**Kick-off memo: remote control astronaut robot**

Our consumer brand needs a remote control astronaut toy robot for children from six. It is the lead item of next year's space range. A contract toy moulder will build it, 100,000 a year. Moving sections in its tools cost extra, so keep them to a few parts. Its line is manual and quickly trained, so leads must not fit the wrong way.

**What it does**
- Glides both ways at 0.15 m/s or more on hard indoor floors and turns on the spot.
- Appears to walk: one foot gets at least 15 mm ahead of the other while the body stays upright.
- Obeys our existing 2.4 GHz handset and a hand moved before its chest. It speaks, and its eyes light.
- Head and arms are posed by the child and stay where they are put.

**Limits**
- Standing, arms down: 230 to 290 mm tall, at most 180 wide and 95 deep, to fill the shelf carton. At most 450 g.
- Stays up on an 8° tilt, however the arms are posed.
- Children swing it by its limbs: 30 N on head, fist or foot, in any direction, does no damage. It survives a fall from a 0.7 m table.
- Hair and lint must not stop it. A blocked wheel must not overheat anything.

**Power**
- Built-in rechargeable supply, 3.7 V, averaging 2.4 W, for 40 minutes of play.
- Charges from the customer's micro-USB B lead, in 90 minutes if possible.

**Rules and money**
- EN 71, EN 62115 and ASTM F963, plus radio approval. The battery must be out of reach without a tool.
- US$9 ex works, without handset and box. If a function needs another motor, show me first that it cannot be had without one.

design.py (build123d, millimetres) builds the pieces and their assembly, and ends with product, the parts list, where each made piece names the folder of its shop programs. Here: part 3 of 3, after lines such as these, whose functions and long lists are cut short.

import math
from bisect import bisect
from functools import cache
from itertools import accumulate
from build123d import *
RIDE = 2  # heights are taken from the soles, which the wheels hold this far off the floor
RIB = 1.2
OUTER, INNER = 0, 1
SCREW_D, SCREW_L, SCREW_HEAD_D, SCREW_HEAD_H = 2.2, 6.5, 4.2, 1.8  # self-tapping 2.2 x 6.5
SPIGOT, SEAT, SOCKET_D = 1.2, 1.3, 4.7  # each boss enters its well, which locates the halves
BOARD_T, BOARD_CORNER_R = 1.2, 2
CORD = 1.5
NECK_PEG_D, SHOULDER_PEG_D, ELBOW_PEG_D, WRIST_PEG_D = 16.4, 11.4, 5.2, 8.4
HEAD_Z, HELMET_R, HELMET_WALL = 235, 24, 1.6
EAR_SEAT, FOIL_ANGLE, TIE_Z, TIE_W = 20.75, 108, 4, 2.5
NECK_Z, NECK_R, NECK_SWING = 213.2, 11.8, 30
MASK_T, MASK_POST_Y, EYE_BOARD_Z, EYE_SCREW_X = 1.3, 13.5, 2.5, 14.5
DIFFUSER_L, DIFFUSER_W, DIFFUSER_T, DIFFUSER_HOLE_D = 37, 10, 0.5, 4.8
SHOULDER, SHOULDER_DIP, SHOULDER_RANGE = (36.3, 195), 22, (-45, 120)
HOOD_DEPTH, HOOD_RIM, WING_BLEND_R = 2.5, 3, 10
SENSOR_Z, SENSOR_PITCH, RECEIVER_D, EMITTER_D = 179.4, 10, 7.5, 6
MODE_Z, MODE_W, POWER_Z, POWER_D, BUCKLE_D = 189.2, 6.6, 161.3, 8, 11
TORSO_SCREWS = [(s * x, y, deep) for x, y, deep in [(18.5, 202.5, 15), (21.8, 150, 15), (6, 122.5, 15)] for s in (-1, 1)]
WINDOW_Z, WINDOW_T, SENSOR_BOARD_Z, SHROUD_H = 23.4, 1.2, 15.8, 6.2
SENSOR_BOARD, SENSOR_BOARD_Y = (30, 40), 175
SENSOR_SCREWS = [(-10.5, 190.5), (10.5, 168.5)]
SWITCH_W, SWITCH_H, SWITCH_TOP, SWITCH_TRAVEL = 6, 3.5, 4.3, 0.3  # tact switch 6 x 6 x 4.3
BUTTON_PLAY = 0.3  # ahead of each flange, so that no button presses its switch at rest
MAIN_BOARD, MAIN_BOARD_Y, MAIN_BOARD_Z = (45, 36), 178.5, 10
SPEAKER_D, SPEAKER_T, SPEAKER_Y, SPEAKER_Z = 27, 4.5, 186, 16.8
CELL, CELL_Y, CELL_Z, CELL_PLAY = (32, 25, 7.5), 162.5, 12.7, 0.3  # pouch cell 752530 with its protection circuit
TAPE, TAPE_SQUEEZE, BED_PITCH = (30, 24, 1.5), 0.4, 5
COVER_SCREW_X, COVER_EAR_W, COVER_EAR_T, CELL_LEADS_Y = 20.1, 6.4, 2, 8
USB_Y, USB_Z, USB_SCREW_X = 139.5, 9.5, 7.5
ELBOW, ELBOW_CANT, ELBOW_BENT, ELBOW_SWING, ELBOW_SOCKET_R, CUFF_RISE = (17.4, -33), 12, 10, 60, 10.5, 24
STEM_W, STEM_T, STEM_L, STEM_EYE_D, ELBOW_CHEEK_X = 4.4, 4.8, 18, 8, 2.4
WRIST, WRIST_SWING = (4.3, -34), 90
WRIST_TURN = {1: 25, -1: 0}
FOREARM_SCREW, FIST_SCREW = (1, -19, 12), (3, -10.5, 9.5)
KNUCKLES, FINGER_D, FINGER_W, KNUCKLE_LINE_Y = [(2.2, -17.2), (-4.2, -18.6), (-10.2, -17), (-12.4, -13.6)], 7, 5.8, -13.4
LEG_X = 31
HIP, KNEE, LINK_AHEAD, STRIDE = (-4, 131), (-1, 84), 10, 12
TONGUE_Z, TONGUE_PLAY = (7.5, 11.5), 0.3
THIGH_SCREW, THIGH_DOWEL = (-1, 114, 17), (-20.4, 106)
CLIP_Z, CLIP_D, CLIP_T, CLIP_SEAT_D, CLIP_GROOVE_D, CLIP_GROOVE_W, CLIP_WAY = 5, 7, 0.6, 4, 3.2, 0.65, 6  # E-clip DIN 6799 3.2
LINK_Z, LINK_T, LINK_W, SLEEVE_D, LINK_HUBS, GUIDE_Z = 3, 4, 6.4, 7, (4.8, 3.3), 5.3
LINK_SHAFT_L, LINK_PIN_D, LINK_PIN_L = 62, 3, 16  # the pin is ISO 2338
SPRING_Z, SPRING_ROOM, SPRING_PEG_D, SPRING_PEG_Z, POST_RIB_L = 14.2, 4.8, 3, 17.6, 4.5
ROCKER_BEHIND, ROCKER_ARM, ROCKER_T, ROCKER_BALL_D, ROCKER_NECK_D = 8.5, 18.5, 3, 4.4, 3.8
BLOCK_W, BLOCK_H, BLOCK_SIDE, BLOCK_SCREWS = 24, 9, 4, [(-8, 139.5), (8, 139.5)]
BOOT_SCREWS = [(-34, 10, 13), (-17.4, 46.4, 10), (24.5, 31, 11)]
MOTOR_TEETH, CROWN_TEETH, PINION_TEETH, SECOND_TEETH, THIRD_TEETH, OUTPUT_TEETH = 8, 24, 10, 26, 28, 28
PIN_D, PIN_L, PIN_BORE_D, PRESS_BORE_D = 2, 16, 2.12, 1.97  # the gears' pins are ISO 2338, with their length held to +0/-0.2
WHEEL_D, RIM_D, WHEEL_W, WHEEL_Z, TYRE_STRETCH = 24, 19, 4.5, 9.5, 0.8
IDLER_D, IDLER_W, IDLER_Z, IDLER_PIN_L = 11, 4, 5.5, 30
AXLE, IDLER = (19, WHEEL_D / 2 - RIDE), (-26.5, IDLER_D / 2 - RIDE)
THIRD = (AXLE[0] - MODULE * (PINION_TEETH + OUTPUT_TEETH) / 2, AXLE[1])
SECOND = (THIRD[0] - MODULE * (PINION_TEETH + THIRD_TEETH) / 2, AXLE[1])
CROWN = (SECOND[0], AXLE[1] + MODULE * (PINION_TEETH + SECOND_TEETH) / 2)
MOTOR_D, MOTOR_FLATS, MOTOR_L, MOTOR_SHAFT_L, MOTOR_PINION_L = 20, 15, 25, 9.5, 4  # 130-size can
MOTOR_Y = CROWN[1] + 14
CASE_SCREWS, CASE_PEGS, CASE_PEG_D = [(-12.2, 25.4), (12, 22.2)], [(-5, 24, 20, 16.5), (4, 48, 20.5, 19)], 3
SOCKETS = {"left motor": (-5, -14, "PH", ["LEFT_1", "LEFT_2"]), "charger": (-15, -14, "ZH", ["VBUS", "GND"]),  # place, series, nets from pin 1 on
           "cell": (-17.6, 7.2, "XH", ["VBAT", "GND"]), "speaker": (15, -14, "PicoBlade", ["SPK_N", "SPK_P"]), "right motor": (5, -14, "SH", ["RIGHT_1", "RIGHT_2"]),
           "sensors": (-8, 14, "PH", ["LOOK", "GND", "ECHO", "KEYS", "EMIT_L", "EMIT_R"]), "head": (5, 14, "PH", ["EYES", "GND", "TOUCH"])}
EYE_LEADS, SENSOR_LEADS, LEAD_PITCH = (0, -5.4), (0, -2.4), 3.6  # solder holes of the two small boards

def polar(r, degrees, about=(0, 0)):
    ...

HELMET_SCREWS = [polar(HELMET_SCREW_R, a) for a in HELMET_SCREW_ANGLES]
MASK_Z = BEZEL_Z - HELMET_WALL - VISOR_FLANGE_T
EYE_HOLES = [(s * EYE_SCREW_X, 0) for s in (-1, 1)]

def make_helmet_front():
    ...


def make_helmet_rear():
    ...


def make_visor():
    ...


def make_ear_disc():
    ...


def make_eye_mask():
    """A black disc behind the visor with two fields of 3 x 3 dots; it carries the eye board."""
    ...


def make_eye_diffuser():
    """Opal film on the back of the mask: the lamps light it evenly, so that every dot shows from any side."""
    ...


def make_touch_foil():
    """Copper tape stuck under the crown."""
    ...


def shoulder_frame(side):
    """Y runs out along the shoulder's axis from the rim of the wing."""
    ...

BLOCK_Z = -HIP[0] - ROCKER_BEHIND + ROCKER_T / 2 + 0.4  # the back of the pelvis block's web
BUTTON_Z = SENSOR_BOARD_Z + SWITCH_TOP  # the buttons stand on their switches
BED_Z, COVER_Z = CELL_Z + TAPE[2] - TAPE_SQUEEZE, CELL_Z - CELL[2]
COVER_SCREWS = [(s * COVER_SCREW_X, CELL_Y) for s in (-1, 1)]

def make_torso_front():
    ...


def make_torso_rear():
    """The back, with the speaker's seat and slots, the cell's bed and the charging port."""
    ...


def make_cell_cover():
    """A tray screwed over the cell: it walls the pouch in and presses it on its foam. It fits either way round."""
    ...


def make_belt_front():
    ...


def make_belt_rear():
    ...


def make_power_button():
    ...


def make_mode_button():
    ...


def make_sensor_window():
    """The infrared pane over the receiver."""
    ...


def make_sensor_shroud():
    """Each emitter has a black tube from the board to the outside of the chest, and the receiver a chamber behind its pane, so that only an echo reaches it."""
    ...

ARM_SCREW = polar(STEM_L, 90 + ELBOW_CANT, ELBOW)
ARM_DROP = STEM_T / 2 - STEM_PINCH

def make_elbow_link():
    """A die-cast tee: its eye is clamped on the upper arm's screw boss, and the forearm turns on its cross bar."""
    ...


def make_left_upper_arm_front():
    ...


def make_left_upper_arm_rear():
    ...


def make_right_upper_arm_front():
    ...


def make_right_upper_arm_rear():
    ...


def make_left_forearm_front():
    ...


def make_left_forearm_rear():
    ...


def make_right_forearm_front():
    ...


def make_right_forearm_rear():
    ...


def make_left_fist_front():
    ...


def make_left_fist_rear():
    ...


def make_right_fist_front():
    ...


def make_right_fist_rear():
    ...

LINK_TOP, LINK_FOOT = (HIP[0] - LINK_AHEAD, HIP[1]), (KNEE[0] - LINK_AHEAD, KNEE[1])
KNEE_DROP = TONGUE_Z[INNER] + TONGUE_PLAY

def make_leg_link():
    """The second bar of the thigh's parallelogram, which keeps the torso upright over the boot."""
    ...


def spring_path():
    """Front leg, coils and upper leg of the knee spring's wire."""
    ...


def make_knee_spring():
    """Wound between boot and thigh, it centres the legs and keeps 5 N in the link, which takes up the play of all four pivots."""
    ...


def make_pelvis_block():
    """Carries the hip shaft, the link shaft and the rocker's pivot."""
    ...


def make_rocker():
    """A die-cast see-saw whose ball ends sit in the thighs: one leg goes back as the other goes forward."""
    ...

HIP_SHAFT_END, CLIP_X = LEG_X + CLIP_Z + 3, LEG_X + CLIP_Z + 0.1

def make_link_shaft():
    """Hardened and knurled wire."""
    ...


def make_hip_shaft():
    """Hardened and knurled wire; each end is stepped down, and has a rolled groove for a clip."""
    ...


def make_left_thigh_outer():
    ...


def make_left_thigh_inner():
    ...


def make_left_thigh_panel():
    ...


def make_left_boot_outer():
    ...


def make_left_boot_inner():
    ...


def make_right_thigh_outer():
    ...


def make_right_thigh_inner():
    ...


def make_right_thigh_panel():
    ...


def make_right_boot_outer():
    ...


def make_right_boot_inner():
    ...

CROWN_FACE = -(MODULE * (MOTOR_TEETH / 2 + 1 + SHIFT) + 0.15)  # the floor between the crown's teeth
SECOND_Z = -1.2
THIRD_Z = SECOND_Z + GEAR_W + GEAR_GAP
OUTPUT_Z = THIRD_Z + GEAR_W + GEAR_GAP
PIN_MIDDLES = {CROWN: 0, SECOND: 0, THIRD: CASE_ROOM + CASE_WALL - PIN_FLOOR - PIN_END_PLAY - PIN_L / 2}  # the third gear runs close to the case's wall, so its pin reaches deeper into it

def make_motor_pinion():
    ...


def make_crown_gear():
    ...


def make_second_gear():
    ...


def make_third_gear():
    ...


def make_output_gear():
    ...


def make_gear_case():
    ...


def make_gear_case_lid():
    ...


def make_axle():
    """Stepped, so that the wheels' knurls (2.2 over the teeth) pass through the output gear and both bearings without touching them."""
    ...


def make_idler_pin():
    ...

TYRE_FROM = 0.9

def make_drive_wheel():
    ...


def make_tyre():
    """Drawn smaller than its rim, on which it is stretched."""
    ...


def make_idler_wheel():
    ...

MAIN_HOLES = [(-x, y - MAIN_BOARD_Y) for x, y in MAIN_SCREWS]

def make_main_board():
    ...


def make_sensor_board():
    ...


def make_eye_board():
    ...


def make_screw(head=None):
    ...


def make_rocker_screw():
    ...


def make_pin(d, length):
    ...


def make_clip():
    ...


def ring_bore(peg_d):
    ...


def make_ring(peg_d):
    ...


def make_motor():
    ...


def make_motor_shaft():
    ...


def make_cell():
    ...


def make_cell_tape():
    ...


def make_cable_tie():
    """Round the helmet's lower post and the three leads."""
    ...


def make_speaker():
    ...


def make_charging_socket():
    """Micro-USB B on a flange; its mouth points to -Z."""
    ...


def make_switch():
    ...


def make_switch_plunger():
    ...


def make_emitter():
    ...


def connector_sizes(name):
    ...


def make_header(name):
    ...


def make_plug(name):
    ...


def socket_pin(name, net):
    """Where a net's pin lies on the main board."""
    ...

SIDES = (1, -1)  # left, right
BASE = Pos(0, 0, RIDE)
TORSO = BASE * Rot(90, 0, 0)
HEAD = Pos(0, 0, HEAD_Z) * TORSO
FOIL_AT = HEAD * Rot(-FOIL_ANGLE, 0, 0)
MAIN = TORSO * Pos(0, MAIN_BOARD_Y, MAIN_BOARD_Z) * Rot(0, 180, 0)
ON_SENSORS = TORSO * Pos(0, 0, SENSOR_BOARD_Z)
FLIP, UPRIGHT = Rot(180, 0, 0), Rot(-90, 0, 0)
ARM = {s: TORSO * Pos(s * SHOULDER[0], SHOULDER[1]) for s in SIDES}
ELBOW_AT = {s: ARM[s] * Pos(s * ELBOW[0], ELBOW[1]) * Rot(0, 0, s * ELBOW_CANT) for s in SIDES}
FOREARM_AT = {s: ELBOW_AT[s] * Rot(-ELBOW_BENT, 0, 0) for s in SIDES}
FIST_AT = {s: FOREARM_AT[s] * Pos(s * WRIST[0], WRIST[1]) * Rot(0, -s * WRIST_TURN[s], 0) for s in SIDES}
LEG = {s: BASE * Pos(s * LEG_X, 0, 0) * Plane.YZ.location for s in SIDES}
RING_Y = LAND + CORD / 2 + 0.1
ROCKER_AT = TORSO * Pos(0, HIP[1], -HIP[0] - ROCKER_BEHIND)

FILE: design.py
LINK_LEAN = math.degrees(math.atan2(LINK_FOOT[0] - LINK_TOP[0], LINK_TOP[1] - LINK_FOOT[1]))


def screw_in(frame, at, way, drop=0.0):
    """A screw in its well, whose half lies on the side way of the seam."""
    return frame * Pos(at[0], at[1], way * (drop + SPIGOT + SEAT)) * (Location() if way > 0 else FLIP)


def meshed(turn, teeth, mate_teeth, at, mate_at):
    """How far the mate is turned so that its teeth fall between those of the first wheel."""
    toward = math.degrees(math.atan2(mate_at[1] - at[1], mate_at[0] - at[0]))
    return toward + 180 + 180 / mate_teeth - (turn - toward) * teeth / mate_teeth


CROWN_TURN = 90 - 180 / CROWN_TEETH
SECOND_TURN = meshed(CROWN_TURN, PINION_TEETH, SECOND_TEETH, CROWN, SECOND)
THIRD_TURN = meshed(SECOND_TURN, PINION_TEETH, THIRD_TEETH, SECOND, THIRD)
OUTPUT_TURN = meshed(THIRD_TURN, PINION_TEETH, OUTPUT_TEETH, THIRD, AXLE)
MOTOR_AT = {s: LEG[s] * Pos(CROWN[0], MOTOR_Y) * Rot(90, 0, 0) for s in SIDES}
SCREWS = {
    "helmet": [screw_in(HEAD, at, -1) for at in HELMET_SCREWS],
    "eye board": [HEAD * Pos(*at, EYE_BOARD_Z - BOARD_T) * FLIP for at in EYE_HOLES],
    "torso": [screw_in(TORSO, at, -1) for at in TORSO_SCREWS],
    "sensor board": [ON_SENSORS * Pos(*at, -BOARD_T) * FLIP for at in SENSOR_SCREWS],
    "main board": [MAIN * Pos(*at, BOARD_T) for at in MAIN_HOLES],
    "pelvis block": [TORSO * Pos(*at, BLOCK_Z) * FLIP for at in BLOCK_SCREWS],
    "cell cover": [TORSO * Pos(*at, RIB - COVER_Z) for at in COVER_SCREWS],
    "charging socket": [TORSO * Pos(s * USB_SCREW_X, USB_Y, BOARD_T - USB_Z) for s in SIDES],
    **{(what, s): places for s in SIDES for what, places in {
        "upper arm": [screw_in(ARM[s], (s * ARM_SCREW[0], ARM_SCREW[1]), -1, ARM_DROP)],
        "forearm": [screw_in(FOREARM_AT[s], (s * FOREARM_SCREW[0], FOREARM_SCREW[1]), -1)],
        "fist": [screw_in(FIST_AT[s], (s * FIST_SCREW[0], FIST_SCREW[1]), -1)],
        "thigh": [screw_in(LEG[s], THIGH_SCREW, s), screw_in(LEG[s], KNEE, -s, KNEE_DROP)],
        "boot": [screw_in(LEG[s], at, -s) for at in BOOT_SCREWS],
        "gear case": [screw_in(LEG[s], at, -1) for at in CASE_SCREWS]}.items()},
}


def both_sides(at, z):
    """A wheel's place on each side of each boot's seam."""
    return [LEG[s] * Pos(*at) * turn * Pos(0, 0, z) for s in SIDES for turn in (Location(), FLIP)]


SOCKET_AT = {name: MAIN * Pos(x, y, BOARD_T) for name, (x, y, _, _) in SOCKETS.items()}


if __name__ == "__main__":
    screw, clip, ear, link, spring, elbow_link = make_screw(), make_clip(), make_ear_disc(), make_leg_link(), make_knee_spring(), make_elbow_link()
    shoulder_ring, elbow_ring, wrist_ring = make_ring(SHOULDER_PEG_D), make_ring(ELBOW_PEG_D), make_ring(WRIST_PEG_D)
    switch, plunger, emitter = make_switch(), make_switch_plunger(), make_emitter()
    case, lid, motor, motor_shaft, pinion = make_gear_case(), make_gear_case_lid(), make_motor(), make_motor_shaft(), make_motor_pinion()
    crown, second, third, output = make_crown_gear(), make_second_gear(), make_third_gear(), make_output_gear()
    axle, wheel, tyre, idler = make_axle(), make_drive_wheel(), make_tyre(), make_idler_wheel()
    gear_pin, idler_pin, link_pin = make_pin(PIN_D, PIN_L), make_idler_pin(), make_pin(LINK_PIN_D, LINK_PIN_L)

    assembly = Compound(children=[
        TORSO * make_torso_front(),  # Torso front-1
        TORSO * make_torso_rear(),  # Torso rear-1
        TORSO * make_belt_front(),  # Belt front-1
        TORSO * make_belt_rear(),  # Belt rear-1
        TORSO * Pos(0, POWER_Z, BUTTON_Z) * make_power_button(),  # Power button-1
        TORSO * Pos(0, MODE_Z, BUTTON_Z) * make_mode_button(),  # Mode button-1
        TORSO * Pos(0, SENSOR_Z, WINDOW_Z) * make_sensor_window(),  # Sensor window-1
        ON_SENSORS * Pos(0, SENSOR_Z) * make_sensor_shroud(),  # Sensor shroud-1
        ON_SENSORS * Pos(0, SENSOR_BOARD_Y, -BOARD_T) * make_sensor_board(),  # Sensor board-1
        *[ON_SENSORS * Pos(0, z) * switch for z in (POWER_Z, MODE_Z)],  # Switch
        *[ON_SENSORS * Pos(0, z) * plunger for z in (POWER_Z, MODE_Z)],  # Switch plunger
        *[ON_SENSORS * Pos(s * SENSOR_PITCH, SENSOR_Z) * emitter for s in SIDES],  # Infrared emitter
        MAIN * make_main_board(),  # Main board-1
        SOCKET_AT["left motor"] * make_header("left motor"),  # Header 2-way-1
        SOCKET_AT["left motor"] * make_plug("left motor"),  # Plug 2-way-1
        SOCKET_AT["right motor"] * make_header("right motor"),  # Header SH-1
        SOCKET_AT["right motor"] * make_plug("right motor"),  # Plug SH-1
        SOCKET_AT["head"] * make_header("head"),  # Header 3-way-1
        SOCKET_AT["head"] * make_plug("head"),  # Plug 3-way-1
        SOCKET_AT["sensors"] * make_header("sensors"),  # Header 6-way-1
        SOCKET_AT["sensors"] * make_plug("sensors"),  # Plug 6-way-1
        SOCKET_AT["cell"] * make_header("cell"),  # Header XH-1
        SOCKET_AT["cell"] * make_plug("cell"),  # Plug XH-1
        SOCKET_AT["charger"] * make_header("charger"),  # Header ZH-1
        SOCKET_AT["charger"] * make_plug("charger"),  # Plug ZH-1
        SOCKET_AT["speaker"] * make_header("speaker"),  # Header PicoBlade-1
        SOCKET_AT["speaker"] * make_plug("speaker"),  # Plug PicoBlade-1
        TORSO * Pos(0, CELL_Y, -CELL_Z) * make_cell(),  # Cell-1
        TORSO * Pos(0, CELL_Y, -BED_Z) * make_cell_tape(),  # Cell tape-1
        TORSO * Pos(0, CELL_Y, -COVER_Z) * Rot(0, 180, 0) * make_cell_cover(),  # Cell cover-1
        TORSO * Pos(0, SPEAKER_Y, -SPEAKER_Z) * make_speaker(),  # Speaker-1
        TORSO * Pos(0, USB_Y, -USB_Z) * make_charging_socket(),  # Charging socket-1

        HEAD * make_helmet_front(),  # Helmet front-1
        HEAD * make_helmet_rear(),  # Helmet rear-1
        HEAD * make_visor(),  # Visor-1
        *[HEAD * Rot(0, s * 90, 0) * Pos(0, 0, EAR_SEAT) * ear for s in SIDES],  # Ear disc
        HEAD * make_eye_mask(),  # Eye mask-1
        HEAD * Pos(0, 0, MASK_Z - MASK_T - DIFFUSER_T) * make_eye_diffuser(),  # Eye diffuser-1
        HEAD * Pos(0, 0, EYE_BOARD_Z - BOARD_T) * make_eye_board(),  # Eye board-1
        FOIL_AT * make_touch_foil(),  # Touch foil-1
        HEAD * Pos(0, -MASK_POST_Y, -TIE_Z - TIE_W) * make_cable_tie(),  # Cable tie-1
        BASE * Pos(0, 0, NECK_Z - RING_Y) * make_ring(NECK_PEG_D),  # Neck ring-1

        ARM[1] * make_left_upper_arm_front(),  # Left upper arm front-1
        ARM[1] * make_left_upper_arm_rear(),  # Left upper arm rear-1
        FOREARM_AT[1] * make_left_forearm_front(),  # Left forearm front-1
        FOREARM_AT[1] * make_left_forearm_rear(),  # Left forearm rear-1
        FIST_AT[1] * make_left_fist_front(),  # Left fist front-1
        FIST_AT[1] * make_left_fist_rear(),  # Left fist rear-1
        ARM[-1] * make_right_upper_arm_front(),  # Right upper arm front-1
        ARM[-1] * make_right_upper_arm_rear(),  # Right upper arm rear-1
        FOREARM_AT[-1] * make_right_forearm_front(),  # Right forearm front-1
        FOREARM_AT[-1] * make_right_forearm_rear(),  # Right forearm rear-1
        FIST_AT[-1] * make_right_fist_front(),  # Right fist front-1
        FIST_AT[-1] * make_right_fist_rear(),  # Right fist rear-1
        *[ELBOW_AT[s] * elbow_link for s in SIDES],  # Elbow link
        *[TORSO * shoulder_frame(s) * Pos(0, -HOOD_DEPTH - RING_Y) * UPRIGHT * shoulder_ring for s in SIDES],  # Shoulder ring
        *[ELBOW_AT[s] * Rot(0, t * 90, 0) * Pos(0, 0, ELBOW_CHEEK_X + RING_Y - 0.2) * elbow_ring for s in SIDES for t in SIDES],  # Elbow ring
        *[FIST_AT[s] * Pos(0, RING_Y) * UPRIGHT * wrist_ring for s in SIDES],  # Wrist ring

        TORSO * make_pelvis_block(),  # Pelvis block-1
        ROCKER_AT * make_rocker(),  # Rocker-1
        ROCKER_AT * Pos(0, 0, -ROCKER_T / 2 - 0.2) * FLIP * make_rocker_screw(),  # Rocker screw-1
        BASE * Pos(0, *HIP) * Rot(0, 90, 0) * make_hip_shaft(),  # Hip shaft-1
        BASE * Pos(0, *LINK_TOP) * Rot(0, 90, 0) * make_link_shaft(),  # Link shaft-1
        *[BASE * Pos(s * CLIP_X, *HIP) * Rot(0, s * 90, 0) * Rot(0, 0, 90 + s * 90) * clip for s in SIDES],  # Hip clip
        LEG[1] * make_left_thigh_outer(),  # Left thigh outer-1
        LEG[1] * make_left_thigh_inner(),  # Left thigh inner-1
        LEG[1] * make_left_thigh_panel(),  # Left thigh panel-1
        LEG[1] * make_left_boot_outer(),  # Left boot outer-1
        LEG[1] * make_left_boot_inner(),  # Left boot inner-1
        LEG[-1] * make_right_thigh_outer(),  # Right thigh outer-1
        LEG[-1] * make_right_thigh_inner(),  # Right thigh inner-1
        LEG[-1] * make_right_thigh_panel(),  # Right thigh panel-1
        LEG[-1] * make_right_boot_outer(),  # Right boot outer-1
        LEG[-1] * make_right_boot_inner(),  # Right boot inner-1
        *[LEG[s] * Pos(*LINK_TOP, -s * LINK_Z) * Rot(0, 0, LINK_LEAN) * Rot(0, 90 + s * 90, 0) * link for s in SIDES],  # Leg link
        *[LEG[s] * Pos(*LINK_FOOT, -s * (TONGUE_Z[INNER] - TONGUE_Z[OUTER]) / 2 - LINK_PIN_L / 2) * link_pin for s in SIDES],  # Link pin
        *[LEG[s] * Pos(*KNEE, -s * SPRING_Z) * spring for s in SIDES],  # Knee spring

        *[LEG[s] * case for s in SIDES],  # Gear case
        *[LEG[s] * lid for s in SIDES],  # Gear case lid
        *[MOTOR_AT[s] * motor for s in SIDES],  # Motor
        *[MOTOR_AT[s] * motor_shaft for s in SIDES],  # Motor shaft
        *[MOTOR_AT[s] * Pos(0, 0, MOTOR_SHAFT_L - MOTOR_PINION_L) * pinion for s in SIDES],  # Motor pinion
        *[LEG[s] * Pos(*CROWN, CROWN_FACE) * Rot(0, 0, CROWN_TURN) * crown for s in SIDES],  # Crown gear
        *[LEG[s] * Pos(*SECOND, SECOND_Z) * Rot(0, 0, SECOND_TURN) * second for s in SIDES],  # Second gear
        *[LEG[s] * Pos(*THIRD, THIRD_Z) * Rot(0, 0, THIRD_TURN) * third for s in SIDES],  # Third gear
        *[LEG[s] * Pos(*AXLE, OUTPUT_Z) * Rot(0, 0, OUTPUT_TURN) * output for s in SIDES],  # Output gear
        *[LEG[s] * Pos(*at, z - PIN_L / 2) * gear_pin for s in SIDES for at, z in PIN_MIDDLES.items()],  # Gear pin
        *[LEG[s] * Pos(*AXLE) * axle for s in SIDES],  # Axle
        *[place * wheel for place in both_sides(AXLE, WHEEL_Z)],  # Drive wheel
        *[place * tyre for place in both_sides(AXLE, WHEEL_Z + TYRE_FROM)],  # Tyre
        *[LEG[s] * Pos(*IDLER) * idler_pin for s in SIDES],  # Idler pin

        *[place * idler for place in both_sides(IDLER, IDLER_Z)],  # Idler wheel
        *[place * screw for places in SCREWS.values() for place in places],  # Screw
    ])

    WHITE, GREY, SILVER, BLACK = "#f4f1f1 plastic", "#7d8184 plastic", "#b4b7ba paint", "black plastic"

    def made(material, finish, *names):
        return {name: {"folder": name.lower().replace(" ", "_"), "material": material, "finish": finish} for name in names}

    def handed(*names):
        return [f"{side} {name}" for side in ("Left", "Right") for name in names]

    def bought(name, material, finish, grams, **more):
        return {"bought": name, "material": material, "finish": finish, "grams": grams, **more}

    MOTOR = "brushed DC motor 130, 3.7 V 1.5 W, 9000 rpm, 3.5 mN m stall, with knurled shaft and 100 nF suppression capacitor"  # knurl and capacitor are not drawn
    SWITCH = "tact switch 6 x 6 x 4.3, 1.6 N"
    pieces = {
        **made("ABS", WHITE, "Torso front", "Torso rear", "Helmet front", "Helmet rear", "Pelvis block", "Leg link", "Drive wheel", "Gear case", "Gear case lid", "Cell cover",
               *handed("upper arm front", "upper arm rear", "forearm front", "forearm rear", "thigh outer", "thigh inner", "boot outer", "boot inner")),
        **made("ABS", GREY, *handed("fist front", "fist rear", "thigh panel")),
        **made("ABS", SILVER, "Belt front", "Belt rear", "Power button", "Mode button", "Ear disc"),
        **made("ABS", BLACK, "Eye mask", "Sensor shroud"),
        **made("PC", "#f2f2ee plastic", "Eye diffuser"),  # opal
        **made("PC", "#0b0b0d plastic", "Visor", "Sensor window"),  # smoked, and dyed to pass infrared
        **made("acetal (POM)", "white plastic", "Motor pinion", "Second gear", "Output gear", "Idler wheel"),
        **made("PA6", "#ece6d4 plastic", "Crown gear", "Third gear"),
        **made("TPE", "black rubber", "Tyre"),
        **made("zinc", "zinc", "Rocker", "Elbow link"),
        **made("cold-heading steel C10C", "nickel", "Axle", "Idler pin"),
        **made("bolt steel 23MnB4", "nickel", "Hip shaft", "Link shaft"),
        **made("stainless spring steel 301", "stainless steel", "Knee spring"),
        **made("FR4", "green", "Main board", "Sensor board", "Eye board"),
        "Screw": {"bought": f"TAPPING {SCREW_D}x{SCREW_L}"},
        "Rocker screw": bought(f"washer-head tapping screw {SCREW_D} x {SCREW_L}", "steel", "zinc steel", 0.4,
                               threads=[{"male": True, "d": SCREW_D, "pitch": -1, "from": [0, 0, 0], "to": [0, 0, -SCREW_L]}]),
        "Hip clip": {"bought": f"DIN6799 {CLIP_GROOVE_D}"},
        "Link pin": {"bought": f"ISO2338 {LINK_PIN_D}x{LINK_PIN_L}"},
        "Gear pin": {"bought": f"ISO2338 {PIN_D}x{PIN_L}"},
        **{f"{joint} ring": {"bought": f"ORING {ring_bore(d)}x{CORD}"} for joint, d in (("Neck", NECK_PEG_D), ("Shoulder", SHOULDER_PEG_D), ("Elbow", ELBOW_PEG_D), ("Wrist", WRIST_PEG_D))},
        "Motor": bought(MOTOR, "steel", "zinc steel", 16),
        "Motor shaft": bought(MOTOR, "steel", "steel", 0.8),
        "Cell": bought("high-rate lithium polymer battery 752530, 3.7 V 0.5 Ah, 5 A, 1C charge, with 4 A protection circuit and thermistor", "aluminium", "#2456b8 plastic", 13),
        "Cell tape": bought("double-sided foam tape {} x {} x {}".format(*TAPE), "foam", "white plastic", 0.1),
        "Speaker": bought("speaker 27 mm, 8 ohm 0.5 W", "steel", "zinc steel", 5),
        "Charging socket": bought("micro-USB B panel socket 5 V 1 A, with flange and leads", "steel", "nickel", 1),
        "Touch foil": bought("self-adhesive copper foil pad, 12 mm", "copper", "copper", 0.1),
        "Cable tie": bought("cable tie 2.5 x 60, cut off", "PA6", "white plastic", 0.05, flexible=True),
        "Switch": bought(SWITCH, "PA6", BLACK, 0.2),
        "Switch plunger": bought(SWITCH, "PA6", BLACK, 0.05),
        "Infrared emitter": bought("infrared LED 3 mm, 940 nm 20 mA", "acrylic", "clear", 0.1),
        **{f"Header {n}-way": bought(f"JST PH header B{n}B-PH-K, 2 A", "PA6", "white plastic", 0.1 * n) for n in (2, 3, 6)},
        **{f"Plug {n}-way": bought(f"JST PH plug PHR-{n}, 2 A", "PA6", "#e8e2d0 plastic", 0.05 * n) for n in (2, 3, 6)},
        "Header XH": bought("JST XH header B2B-XH-A, 3 A", "PA6", "white plastic", 0.3),
        "Plug XH": bought("JST XH plug XHP-2, 3 A", "PA6", "#e8e2d0 plastic", 0.2),
        "Header ZH": bought("JST ZH header B2B-ZR, 1 A", "PA6", "white plastic", 0.1),
        "Plug ZH": bought("JST ZH plug ZHR-2, 1 A", "PA6", "#e8e2d0 plastic", 0.05),
        "Header PicoBlade": bought("Molex PicoBlade header 53047-0210, 1 A", "PA6", "white plastic", 0.1),
        "Plug PicoBlade": bought("Molex PicoBlade plug 51021-0200, 1 A", "PA6", "#e8e2d0 plastic", 0.05),
        "Header SH": bought("JST SH header BM02B-SRSS-TB, 1 A", "PA6", "white plastic", 0.05),
        "Plug SH": bought("JST SH plug SHR-02V-S-B, 1 A", "PA6", "#e8e2d0 plastic", 0.05),
    }

    def copies(name, *numbers):
        return [f"{name}-{n}" for n in numbers]

    def screws(what):
        names = [key for key, places in SCREWS.items() for _ in places]
        return [f"Screw-{k + 1}" for k, key in enumerate(names) if key == what]

    def spot(frame, x=0.0, y=0.0, z=0.0):
        return [round(c, 3) for c in (frame * Pos(x, y, z)).position]

    def toward(frame, x=0.0, y=0.0, z=0.0):
        return [round(c, 5) for c in (frame * Pos(x, y, z)).position - frame.position]

    def hinge(name, on, moves, at, axis, **more):
        return {"name": name, "type": "hinge", "on": on, "moves": moves, "at": at, "axis": axis, **more}

    def put(what, way=None, travel=30):
        return {"put": [what] if isinstance(what, str) else what, **({"from": way, "travel": travel} if way else {})}

    def stretched_on(*rings):
        return {"put": list(rings), "in_place": "opened"}

    def lead(colour, *points, d=0.9):
        return {"d": d, "finish": f"{colour} plastic", "through": [[on, [x, y, z + RIDE], *way] for on, (x, y, z), *way in points]}

    def plug_top(name, net):
        x, y = socket_pin(name, net)
        return "torso", (-x, -MAIN_BOARD_Z + BOARD_T + connector_sizes(name)[-1], MAIN_BOARD_Y + y), [0, 1, 0]

    def in_torso(points, dx=0.0, dy=0.0, dz=0.0):
        return [("torso", (x + dx, y + dy, z + dz)) for x, y, z in points]

    BALL_DRIFT = math.degrees(math.atan2(ROCKER_BEHIND, ROCKER_ARM))  # in its window a ball of the rocker slides back and inward
    AHEAD, BEHIND, ACROSS = [0, -1, 0], [0, 1, 0], [1, 0, 0]
    HEADERS, PLUGS = ([f"{part} {kind}-1" for kind in ("2-way", "SH", "3-way", "6-way", "PicoBlade", "ZH", "XH")] for part in ("Header", "Plug"))
    EMITTERS = copies("Infrared emitter", 1, 2)
    bodies = {
        "torso": ["Torso front-1"],
        "head": ["Helmet front-1", "Helmet rear-1", "Visor-1", *copies("Ear disc", 1, 2), "Eye mask-1", "Eye diffuser-1", "Eye board-1", "Touch foil-1", "Cable tie-1", "Neck ring-1", *screws("helmet"), *screws("eye board")],
        "power button": ["Power button-1", "Switch plunger-1"],  # a button only stands on its plunger, and has its forward play alone
        "mode button": ["Mode button-1", "Switch plunger-2"],
        "rocker": ["Rocker-1"],
    }
    joints = [
        hinge("neck", "torso", "head", spot(HEAD), [0, 0, 1], range=[-NECK_SWING, NECK_SWING], holds_by=["Neck ring-1", "Torso front-1"]),
        hinge("rocker", "torso", "rocker", spot(ROCKER_AT), BEHIND),
        *({"name": name, "type": "slide", "on": "torso", "moves": name, "at": spot(TORSO, 0, z, BUTTON_Z), "axis": BEHIND, "range": [-BUTTON_PLAY, SWITCH_TRAVEL], "holds_by": "hand"}
          for name, z in (("power button", POWER_Z), ("mode button", MODE_Z))),  # the switch's own spring brings each back
    ]
    stops = [
        *({"joint": "neck", "at": at, "between": ["Helmet rear-1", "Torso front-1"]} for at in (-NECK_SWING, NECK_SWING)),
        *({"joint": f"{name.lower()} button", "at": -BUTTON_PLAY, "between": [f"{name} button-1", "Torso front-1"]} for name in ("Power", "Mode")),
        *({"joint": f"{name} button", "at": SWITCH_TRAVEL, "between": [f"Switch plunger-{n}", f"Switch-{n}"]} for n, name in ((1, "power"), (2, "mode"))),
    ]
    joins = [
        ["Belt front-1", "Torso front-1", "glue"], ["Belt rear-1", "Torso rear-1", "glue"], ["Touch foil-1", "Helmet rear-1", "glue"], ["Eye diffuser-1", "Eye mask-1", "glue"],
        ["Cable tie-1", "Helmet rear-1", "tie"], ["Speaker-1", "Torso rear-1", "glue"], ["Cell tape-1", "Torso rear-1", "glue"], ["Cell-1", "Cell tape-1", "glue"],
        ["Hip shaft-1", "Pelvis block-1", "press"], ["Link shaft-1", "Pelvis block-1", "press"],
        *([part, "Sensor board-1", "solder"] for part in (*copies("Switch", 1, 2), *EMITTERS)),
        *([header, "Main board-1", "solder"] for header in HEADERS),
        *([plug, header, "press"] for plug, header in zip(PLUGS, HEADERS)),  # held by their contacts and a friction lock, and pulled by hand
    ]
    loops, couples, springs, drives, tools, cables, limbs = [], [], [], [], [], [], {}

    for n, s, side in ((1, 1, "left"), (2, -1, "right")):
        own = lambda name: f"{side.title()} {name}-1"
        pair = lambda name: copies(name, 2 * n - 1, 2 * n)
        out, inward = [s, 0, 0], [-s, 0, 0]
        upper_arm, forearm, fist, thigh, boot = (f"{side} {link}" for link in ("upper arm", "forearm", "fist", "thigh", "boot"))
        gear_pins = copies("Gear pin", 3 * n - 2, 3 * n - 1, 3 * n)
        bodies |= {
            upper_arm: [own("upper arm front"), own("upper arm rear"), f"Elbow link-{n}", f"Shoulder ring-{n}", *pair("Elbow ring"), *screws(("upper arm", s))],
            forearm: [own("forearm front"), own("forearm rear"), *screws(("forearm", s))],
            fist: [own("fist front"), own("fist rear"), f"Wrist ring-{n}", *screws(("fist", s))],
            thigh: [own("thigh outer"), own("thigh inner"), own("thigh panel"), f"Knee spring-{n}", *screws(("thigh", s))],
            f"{side} link": [f"Leg link-{n}"],
            boot: [own("boot outer"), own("boot inner"), f"Gear case-{n}", f"Gear case lid-{n}", f"Motor-{n}", f"Link pin-{n}", f"Idler pin-{n}", *gear_pins,
                   *screws(("boot", s)), *screws(("gear case", s))],
            f"{side} axle": [f"Axle-{n}", f"Output gear-{n}", *pair("Drive wheel"), *pair("Tyre")],
            f"{side} third gear": [f"Third gear-{n}"], f"{side} second gear": [f"Second gear-{n}"], f"{side} crown gear": [f"Crown gear-{n}"],
            f"{side} rotor": [f"Motor shaft-{n}", f"Motor pinion-{n}"],
            **{f"{side} idler {k + 1}": [idler_copy] for k, idler_copy in enumerate(pair("Idler wheel"))},
        }
        shoulder = TORSO * shoulder_frame(s)
        elbow_range, wrist_range = [-ELBOW_BENT, ELBOW_SWING - ELBOW_BENT], [-WRIST_SWING - WRIST_TURN[s], WRIST_SWING - WRIST_TURN[s]]
        joints += [
            hinge(f"{side} shoulder", "torso", upper_arm, spot(shoulder), toward(shoulder, y=-s), range=list(SHOULDER_RANGE), holds_by=[f"Shoulder ring-{n}", "Torso front-1"]),
            hinge(f"{side} elbow", upper_arm, forearm, spot(ELBOW_AT[s]), toward(ELBOW_AT[s], x=-1), range=elbow_range, holds_by=[pair("Elbow ring")[0], own("forearm front")]),
            hinge(f"{side} wrist", forearm, fist, spot(FIST_AT[s]), toward(FIST_AT[s], y=-s), range=wrist_range, holds_by=[f"Wrist ring-{n}", own("forearm front")]),
            hinge(f"{side} hip", "torso", thigh, spot(LEG[s], *HIP), [-1, 0, 0], range=[-STRIDE, STRIDE]),
            hinge(f"{side} knee", thigh, boot, spot(LEG[s], *KNEE), [-1, 0, 0], range=[-STRIDE, STRIDE]),
            hinge(f"{side} link", "torso", f"{side} link", spot(LEG[s], *LINK_TOP), [-1, 0, 0], range=[-STRIDE, STRIDE]),
            *(hinge(f"{side} {name}", boot, f"{side} {name}", spot(LEG[s], *at), ACROSS)
              for name, at in (("axle", AXLE), ("third gear", THIRD), ("second gear", SECOND), ("crown gear", CROWN), ("idler 1", IDLER), ("idler 2", IDLER))),
            hinge(f"{side} rotor", boot, f"{side} rotor", spot(MOTOR_AT[s]), [0, 0, 1]),
        ]
        stops += [
            *({"joint": f"{side} shoulder", "at": at, "between": [own("upper arm front"), "Torso rear-1"]} for at in SHOULDER_RANGE),
            *({"joint": f"{side} elbow", "at": at, "between": [own(f"forearm {half}"), f"Elbow link-{n}"]} for at, half in zip(elbow_range, ("rear", "front"))),
            *({"joint": f"{side} wrist", "at": at, "between": [own("fist front"), own("forearm rear")]} for at in wrist_range),
            *({"joint": f"{side} hip", "at": at, "between": [own("thigh inner"), "Link shaft-1"]} for at in (-STRIDE, STRIDE)),
        ]
        loops += [
            {"between": [f"{side} link", boot], "at": spot(LEG[s], *LINK_FOOT), "axis": ACROSS},
            # a ball in a window, free to tilt and to slide both along the window and through it
            {"between": [thigh, "rocker"], "type": "slot", "at": spot(ROCKER_AT, s * ROCKER_ARM), "axis": ACROSS, "along": toward(BASE, *polar(1, 90 + s * BALL_DRIFT))},
        ]
        couples += [
            {"follows": f"{side} {fast}", "drive": f"{side} {slow}", "ratio": ratio, "between": [f"{fast_piece}-{n}", f"{slow_piece}-{n}"]}
            for fast, slow, ratio, fast_piece, slow_piece in (
                ("third gear", "axle", -OUTPUT_TEETH / PINION_TEETH, "Third gear", "Output gear"),
                ("second gear", "third gear", -THIRD_TEETH / PINION_TEETH, "Second gear", "Third gear"),
                ("crown gear", "second gear", -SECOND_TEETH / PINION_TEETH, "Crown gear", "Second gear"),
                ("rotor", "crown gear", CROWN_TEETH / MOTOR_TEETH, "Motor pinion", "Crown gear"))]
        front_leg, _, upper_leg = spring_path()
        spring_at = LEG[s] * Pos(*KNEE, -s * SPRING_Z)
        springs.append({"copy": f"Knee spring-{n}", "from": [boot, spot(spring_at, *(front_leg @ 0))], "to": [thigh, spot(spring_at, *(upper_leg @ 1))]})
        drives.append({"joint": f"{side} axle", "by": [f"Motor-{n}", f"Motor shaft-{n}"], "rated": 0.03, "peak": 0.13, "speed": 880, "brake": False})  # peak: 2.9 mN m at 1 A, 61:1, 75 %
        tools.append({"on": own("fist front"), "at": spot(FIST_AT[s], s * KNUCKLES[1][0], KNUCKLES[1][1] - FINGER_D / 2), "payload_kg": 0})  # the fists are closed and carry nothing
        joins += [
            [own("thigh panel"), own("thigh outer"), "snap"], [f"Motor pinion-{n}", f"Motor shaft-{n}", "press"], [f"Output gear-{n}", f"Axle-{n}", "press"],
            *([hub, f"Axle-{n}", "press"] for hub in pair("Drive wheel")), [f"Hip clip-{n}", "Hip shaft-1", "snap"],
            *([band, hub, "press"] for band, hub in zip(pair("Tyre"), pair("Drive wheel"))),  # stretched on
        ]
        for colour, t, pole in (("red", -1, 1), ("black", 1, 2)):
            cables.append(lead(
                colour, plug_top(f"{side} motor", f"{side.upper()}_{pole}"), *in_torso([(s * 5.4, 2.4, 161), (s * 8, 1.4, 154)], dx=-t * 0.7),
                *in_torso([(s * 12.2, -3, 146), (s * 12.7, -4, 140.5)], dy=t * 0.6),
                ("torso", (s * 16.2, -4 + t * 0.6, 137.4), out), (thigh, (s * 20.5, -4 + t * 0.6, 137.4), out), (thigh, (s * 27 + t * 0.6, 1, 136)), (thigh, (s * 30 + t * 0.6, 4, 128)),
                (thigh, (s * 30 + t * 0.6, 5, 114)), (thigh, (s * 30 + t * 0.6, -1, 100)), (boot, (s * 30 + t * 0.6, -5.7, 87), [0, 0, -1]), (boot, (s * 30 + t * 0.6, -5.7, 80), [0, 0, -1]),
                (boot, (s * LEG_X, t * 5 - 1, 68)), (boot, (s * LEG_X, CROWN[0] + t * 7, MOTOR_Y + MOTOR_L + 2.4), [0, 0, -1]), d=0.8))

        behind = {name: toward(frame, z=-1) for name, frame in (("fist", FIST_AT[s]), ("forearm", FOREARM_AT[s]))}
        limbs[side] = [
            {"group": f"{side} fist", "steps": [put(own("fist front")), put(own("fist rear"), behind["fist"]), put(screws(("fist", s)), behind["fist"]), stretched_on(f"Wrist ring-{n}")]},
            {"group": f"{side} elbow", "steps": [put(f"Elbow link-{n}"), stretched_on(*pair("Elbow ring"))]},
            {"group": f"{side} forearm", "steps": [put(own("forearm front")), put(f"@{side} fist", behind["forearm"]), put(f"@{side} elbow", behind["forearm"]),
                                                   put(own("forearm rear"), behind["forearm"]), put(screws(("forearm", s)), behind["forearm"])]},
            {"group": f"{side} arm", "steps": [put(own("upper arm front")), put(f"@{side} forearm", BEHIND, 50), put(own("upper arm rear"), BEHIND),
                                               put(screws(("upper arm", s)), BEHIND), stretched_on(f"Shoulder ring-{n}")]},
            # The motor comes with its leads and plug; gears, pins and axle holes are greased
            {"group": f"{side} motor", "steps": [put([f"Motor-{n}", f"Motor shaft-{n}"]), put(f"Motor pinion-{n}", [0, 0, -1], 10)]},
            {"group": f"{side} axle", "steps": [put(f"Axle-{n}"), put(f"Output gear-{n}", ACROSS)]},
            *({"group": f"wheel {hub[-1]}", "steps": [put(hub), put(band, way, 10)]} for hub, band, way in zip(pair("Drive wheel"), pair("Tyre"), (ACROSS, [-1, 0, 0]))),
            {"group": f"{side} drive", "steps": [
                put(f"Gear case-{n}"),
                *(put(part, [-1, 0, 0]) for part in (gear_pins, f"@{side} axle", f"Third gear-{n}", f"Second gear-{n}", f"@{side} motor", f"Crown gear-{n}", f"Gear case lid-{n}", screws(("gear case", s)))),
                put(f"@wheel {2 * n - 1}", ACROSS, 10), put(f"@wheel {2 * n}", [-1, 0, 0], 10)]},
            {"group": f"{side} boot", "steps": [
                put(own("boot outer")),
                *(put(part, inward, 45) for part in ([f"Link pin-{n}", f"Idler pin-{n}"], *pair("Idler wheel")[::s], f"@{side} drive", f"Leg link-{n}", own("boot inner"), screws(("boot", s))))]},
            # The spring is hooked behind its post and its keeper, the motor's plug goes through its window, and the boot is laid in at the end of its swing; the pivots are greased
            {"group": f"{side} leg", "steps": [
                put(own("thigh inner")), put(f"Knee spring-{n}", out), put(f"@{side} boot", out, 60), put(own("thigh outer"), out, 40),
                put(screws(("thigh", s))[0], out), put(screws(("thigh", s))[1], inward)]},
        ]

    # Supply: one high-rate lithium cell, 3.7 V, through its 4 A protection circuit (which its thermistor acts on), 22 AWG leads, a 3 A plug and a resettable fuse that holds 2 A.
    # The most that it is asked is 2 x 1 A for the motors, 0.35 A for the speaker and 0.15 A for the 3.0 V rail: 2.5 A, for the 30 ms of a start; the mean is 0.65 A.
    # From USB, 5 V, the charger gives the cell 0.45 A: a charge takes about 77 minutes, and up to 90 with a longer taper
    # 3.7 V rail: a DRV8411 to both motors (0.3 A running, chopped at 1 A in a start, a reversal or a stall; 28 AWG pairs, a 2 A plug on the left and a 1 A plug on the right), PAM8302 to the speaker.
    # The controller reads each bridge's shunt and stops a motor that stalls for a second; a resettable fuse in each motor's line, which holds 0.5 A, backs it.
    # 3.0 V rail: controller, sound memory, radio; by the 6-way lead the emitters, the receiver and both buttons; by the 3-way lead the eyes (60 mA) and the touch foil.
    # Switched off, the receiver and the eyes have no supply and all chips sleep: 15 uA, or years on a charge.
    # There is no stop button: the power button, the handset and an idle timer halt the motors, and so does the charging voltage.
    # The handset, the USB lead and the controller's firmware are not part of this design
    service_loops = {  # 80 or more, so that the back's plugs go in and come out while it stands open
        "cell": [(15.5, 5, 187), (8, 5.4, 191.5), (-4, 5.4, 192), (-11, 5.4, 188), (-9, 5.4, 181.5), (2, 5.4, 180), (13, 6.4, 180), (20, 8.4, 178.5), (21.2, 9, 174), (19.4, 9, 170.8)],
        "speaker": [(-17.5, 1.4, 166.5), (-21.5, 1.4, 174), (-25.5, 3, 179), (-22, 7.5, 186), (-15, 9.5, 193.5), (-3, 9.5, 197), (9, 9.5, 195), (14.5, 9.5, 189), (11, 8.6, 184), (5.5, 8.8, 184.5)],
        "charger": [(15.5, 1.2, 161.5), (16, -2, 156), (15, -10, 153), (8, -16, 150.5), (-6, -17, 150), (-14, -13, 150), (-11.5, -8, 149), (-4, -3, 147), (0, 2, 145), (0, 4.4, 141)],
    }
    for colour, t, cell_net, speaker_net, charger_net in (("red", 1, "VBAT", "SPK_P", "VBUS"), ("black", -1, "GND", "SPK_N", "GND")):
        cables += [
            lead(colour, plug_top("cell", cell_net), *in_torso(service_loops["cell"], dy=t * 0.7), ("torso", (CELL[0] / 2, 9 + t * 0.7, CELL_Y + CELL_LEADS_Y), [-1, 0, 0]), d=1.2),
            lead(colour, plug_top("speaker", speaker_net), *in_torso(service_loops["speaker"], dy=t * 0.5), ("torso", (3, SPEAKER_Z - SPEAKER_T, SPEAKER_Y - t), BEHIND)),
            lead(colour, plug_top("charger", charger_net), *in_torso(service_loops["charger"], dx=t * 0.5, dz=t * 0.4), ("torso", (t, USB_Z - BOARD_T, USB_Y), BEHIND)),
        ]
    tied = lambda k, y: ("head", (2.25 - 0.4 * abs(k), y, HEAD_Z - MASK_POST_Y + 0.9 * k), BEHIND)
    neck_way = lambda k: [("torso", (-4 - 1.2 * k, 3.4, 197.5)), ("torso", (-1.2 * k, 1, 203)), ("head", (1 - 1.2 * k, -2, 213), [0, 0, 1]),
                          ("head", (2.6, -1 - k, 218.6)), tied(k, TIE_Z - 0.5), tied(k, TIE_Z + TIE_W + 0.5)]
    cables += [
        *(lead(colour, plug_top("head", net), *neck_way(way), ("head", (3.4, 10.5 - way, 226)), ("head", (x, BOARD_T - EYE_BOARD_Z, HEAD_Z + EYE_LEADS[1]), AHEAD))
          for colour, net, way, x in (("red", "EYES", -1, LEAD_PITCH / 2), ("black", "GND", 0, -LEAD_PITCH / 2))),
        lead("yellow", plug_top("head", "TOUCH"), *neck_way(1), ("head", (2, 10, 228)), ("head", (-4, 6, 247)), ("head", spot(Pos(0, 0, -RIDE) * FOIL_AT, z=HELMET_R - HELMET_WALL - 0.2))),
        *(lead("grey", plug_top("sensors", net), ("torso", (8 - 2 * k, 2.6, 196)), ("torso", (7 - 1.8 * k, -1, 199.6)), ("torso", (4 - 1.4 * k, -8.8, 199.4)), ("torso", (2 - 1.4 * k, -12, 193)),
               ("torso", (-3 * k, -11.6, 177)), ("torso", (-LEAD_PITCH * k, BOARD_T - SENSOR_BOARD_Z, SENSOR_BOARD_Y + SENSOR_LEADS[1]), AHEAD), d=0.8)
          for net, k in zip(SOCKETS["sensors"][3], (-2.5, -1.5, -0.5, 0.5, 1.5, 2.5))),
    ]

    order = [
        *limbs["left"], *limbs["right"],
        {"group": "hips", "steps": [
            put("Pelvis block-1"), put(["Hip shaft-1", "Link shaft-1"], ACROSS, 60), put("Rocker-1", BEHIND), put("Rocker screw-1", BEHIND),
            put("@left leg", ACROSS, 50), put("@right leg", [-1, 0, 0], 50),
            *({"put": [f"Hip clip-{n}"], "path": [[0, 0, 0.2 - CLIP_WAY], [s * 15, 0, 0]]} for n, s in ((1, 1), (2, -1))),
            put("Left thigh panel-1", ACROSS, 15), put("Right thigh panel-1", [-1, 0, 0], 15)]},
        {"group": "helmet back", "steps": [put("Helmet rear-1"), put("Touch foil-1", AHEAD), {"put": ["Cable tie-1"], "in_place": "tied"}, put(copies("Ear disc", 1, 2), AHEAD)]},
        {"group": "head", "steps": [
            put("Helmet front-1"), *(put(part, BEHIND) for part in ("Visor-1", "Eye mask-1", "Eye diffuser-1", "Eye board-1", screws("eye board"), "@helmet back", screws("helmet"))), stretched_on("Neck ring-1")]},
        {"group": "sensors", "steps": [put("Sensor board-1"), *(put([f"Switch-{n}", f"Switch plunger-{n}"], AHEAD) for n in (1, 2)), put(EMITTERS, AHEAD)]},
        {"group": "controller", "steps": [put("Main board-1"), put(HEADERS, BEHIND)]},
        {"group": "back", "steps": [
            put("Torso rear-1"), put("Belt rear-1", BEHIND),
            *(put(part, AHEAD) for part in ("Speaker-1", "Charging socket-1", screws("charging socket"), "Cell tape-1", "Cell-1", "Cell cover-1", screws("cell cover")))]},
        put("Torso front-1"), put("Belt front-1", AHEAD),
        *(put(part, BEHIND, 90) for part in (
            ["Power button-1", "Mode button-1"], "Sensor window-1", "Sensor shroud-1", "@sensors", screws("sensor board"), "@controller", screws("main board"),
            "@hips", screws("pelvis block"), "@head", "@left arm", "@right arm")),
        put(PLUGS, BEHIND, 20),  # the cell's last; the back's three leads let it stand 60 off meanwhile
        put("@back", BEHIND, 60), put(screws("torso"), BEHIND),
    ]

    stride = lambda k, rolled: {"move": {"left hip": k * STRIDE, "left shoulder": 10 - k * 30, "right shoulder": 10 + k * 30, "roll": rolled}, "seconds": 0.7}
    product = {
        "name": "Astronaut toy robot, remote controlled",
        "yearly": 100000,
        "pieces": pieces, "bodies": bodies, "joins": joins, "joints": joints, "stops": stops, "loops": loops, "couples": couples,
        "springs": springs, "drives": drives, "tools": tools, "cables": cables, "order": order,
        "rolls": {"along": AHEAD, "wheels": [["left axle", "Tyre-1"], ["right axle", "Tyre-3"],
                                             *([f"{side} idler {k}", f"Idler wheel-{first + k}"] for side, first in (("left", 0), ("right", 2)) for k in (1, 2))]},
        "show": [
            {"light": True, "move": {"neck": NECK_SWING}, "seconds": 0.6},
            stride(1, 25), stride(-1, 70), stride(1, 115),
            {"move": {"left hip": 0, "neck": -NECK_SWING, "left shoulder": 110, "right shoulder": 110, "left elbow": 45, "right elbow": 45, "left wrist": -80, "right wrist": 70, "roll": 200}, "seconds": 1.5},
            {"move": {"neck": 0, "left shoulder": 0, "right shoulder": 0, "left elbow": 0, "right elbow": 0, "left wrist": 0, "right wrist": 0, "roll": 0}, "seconds": 1.8},
        ],
        "spec": {"size": [160, 80, 260], "grams": 390,
                 "volts": 3.7, "watts": 2.4, "run_hours": 0.67, "use": "toy"},
    }
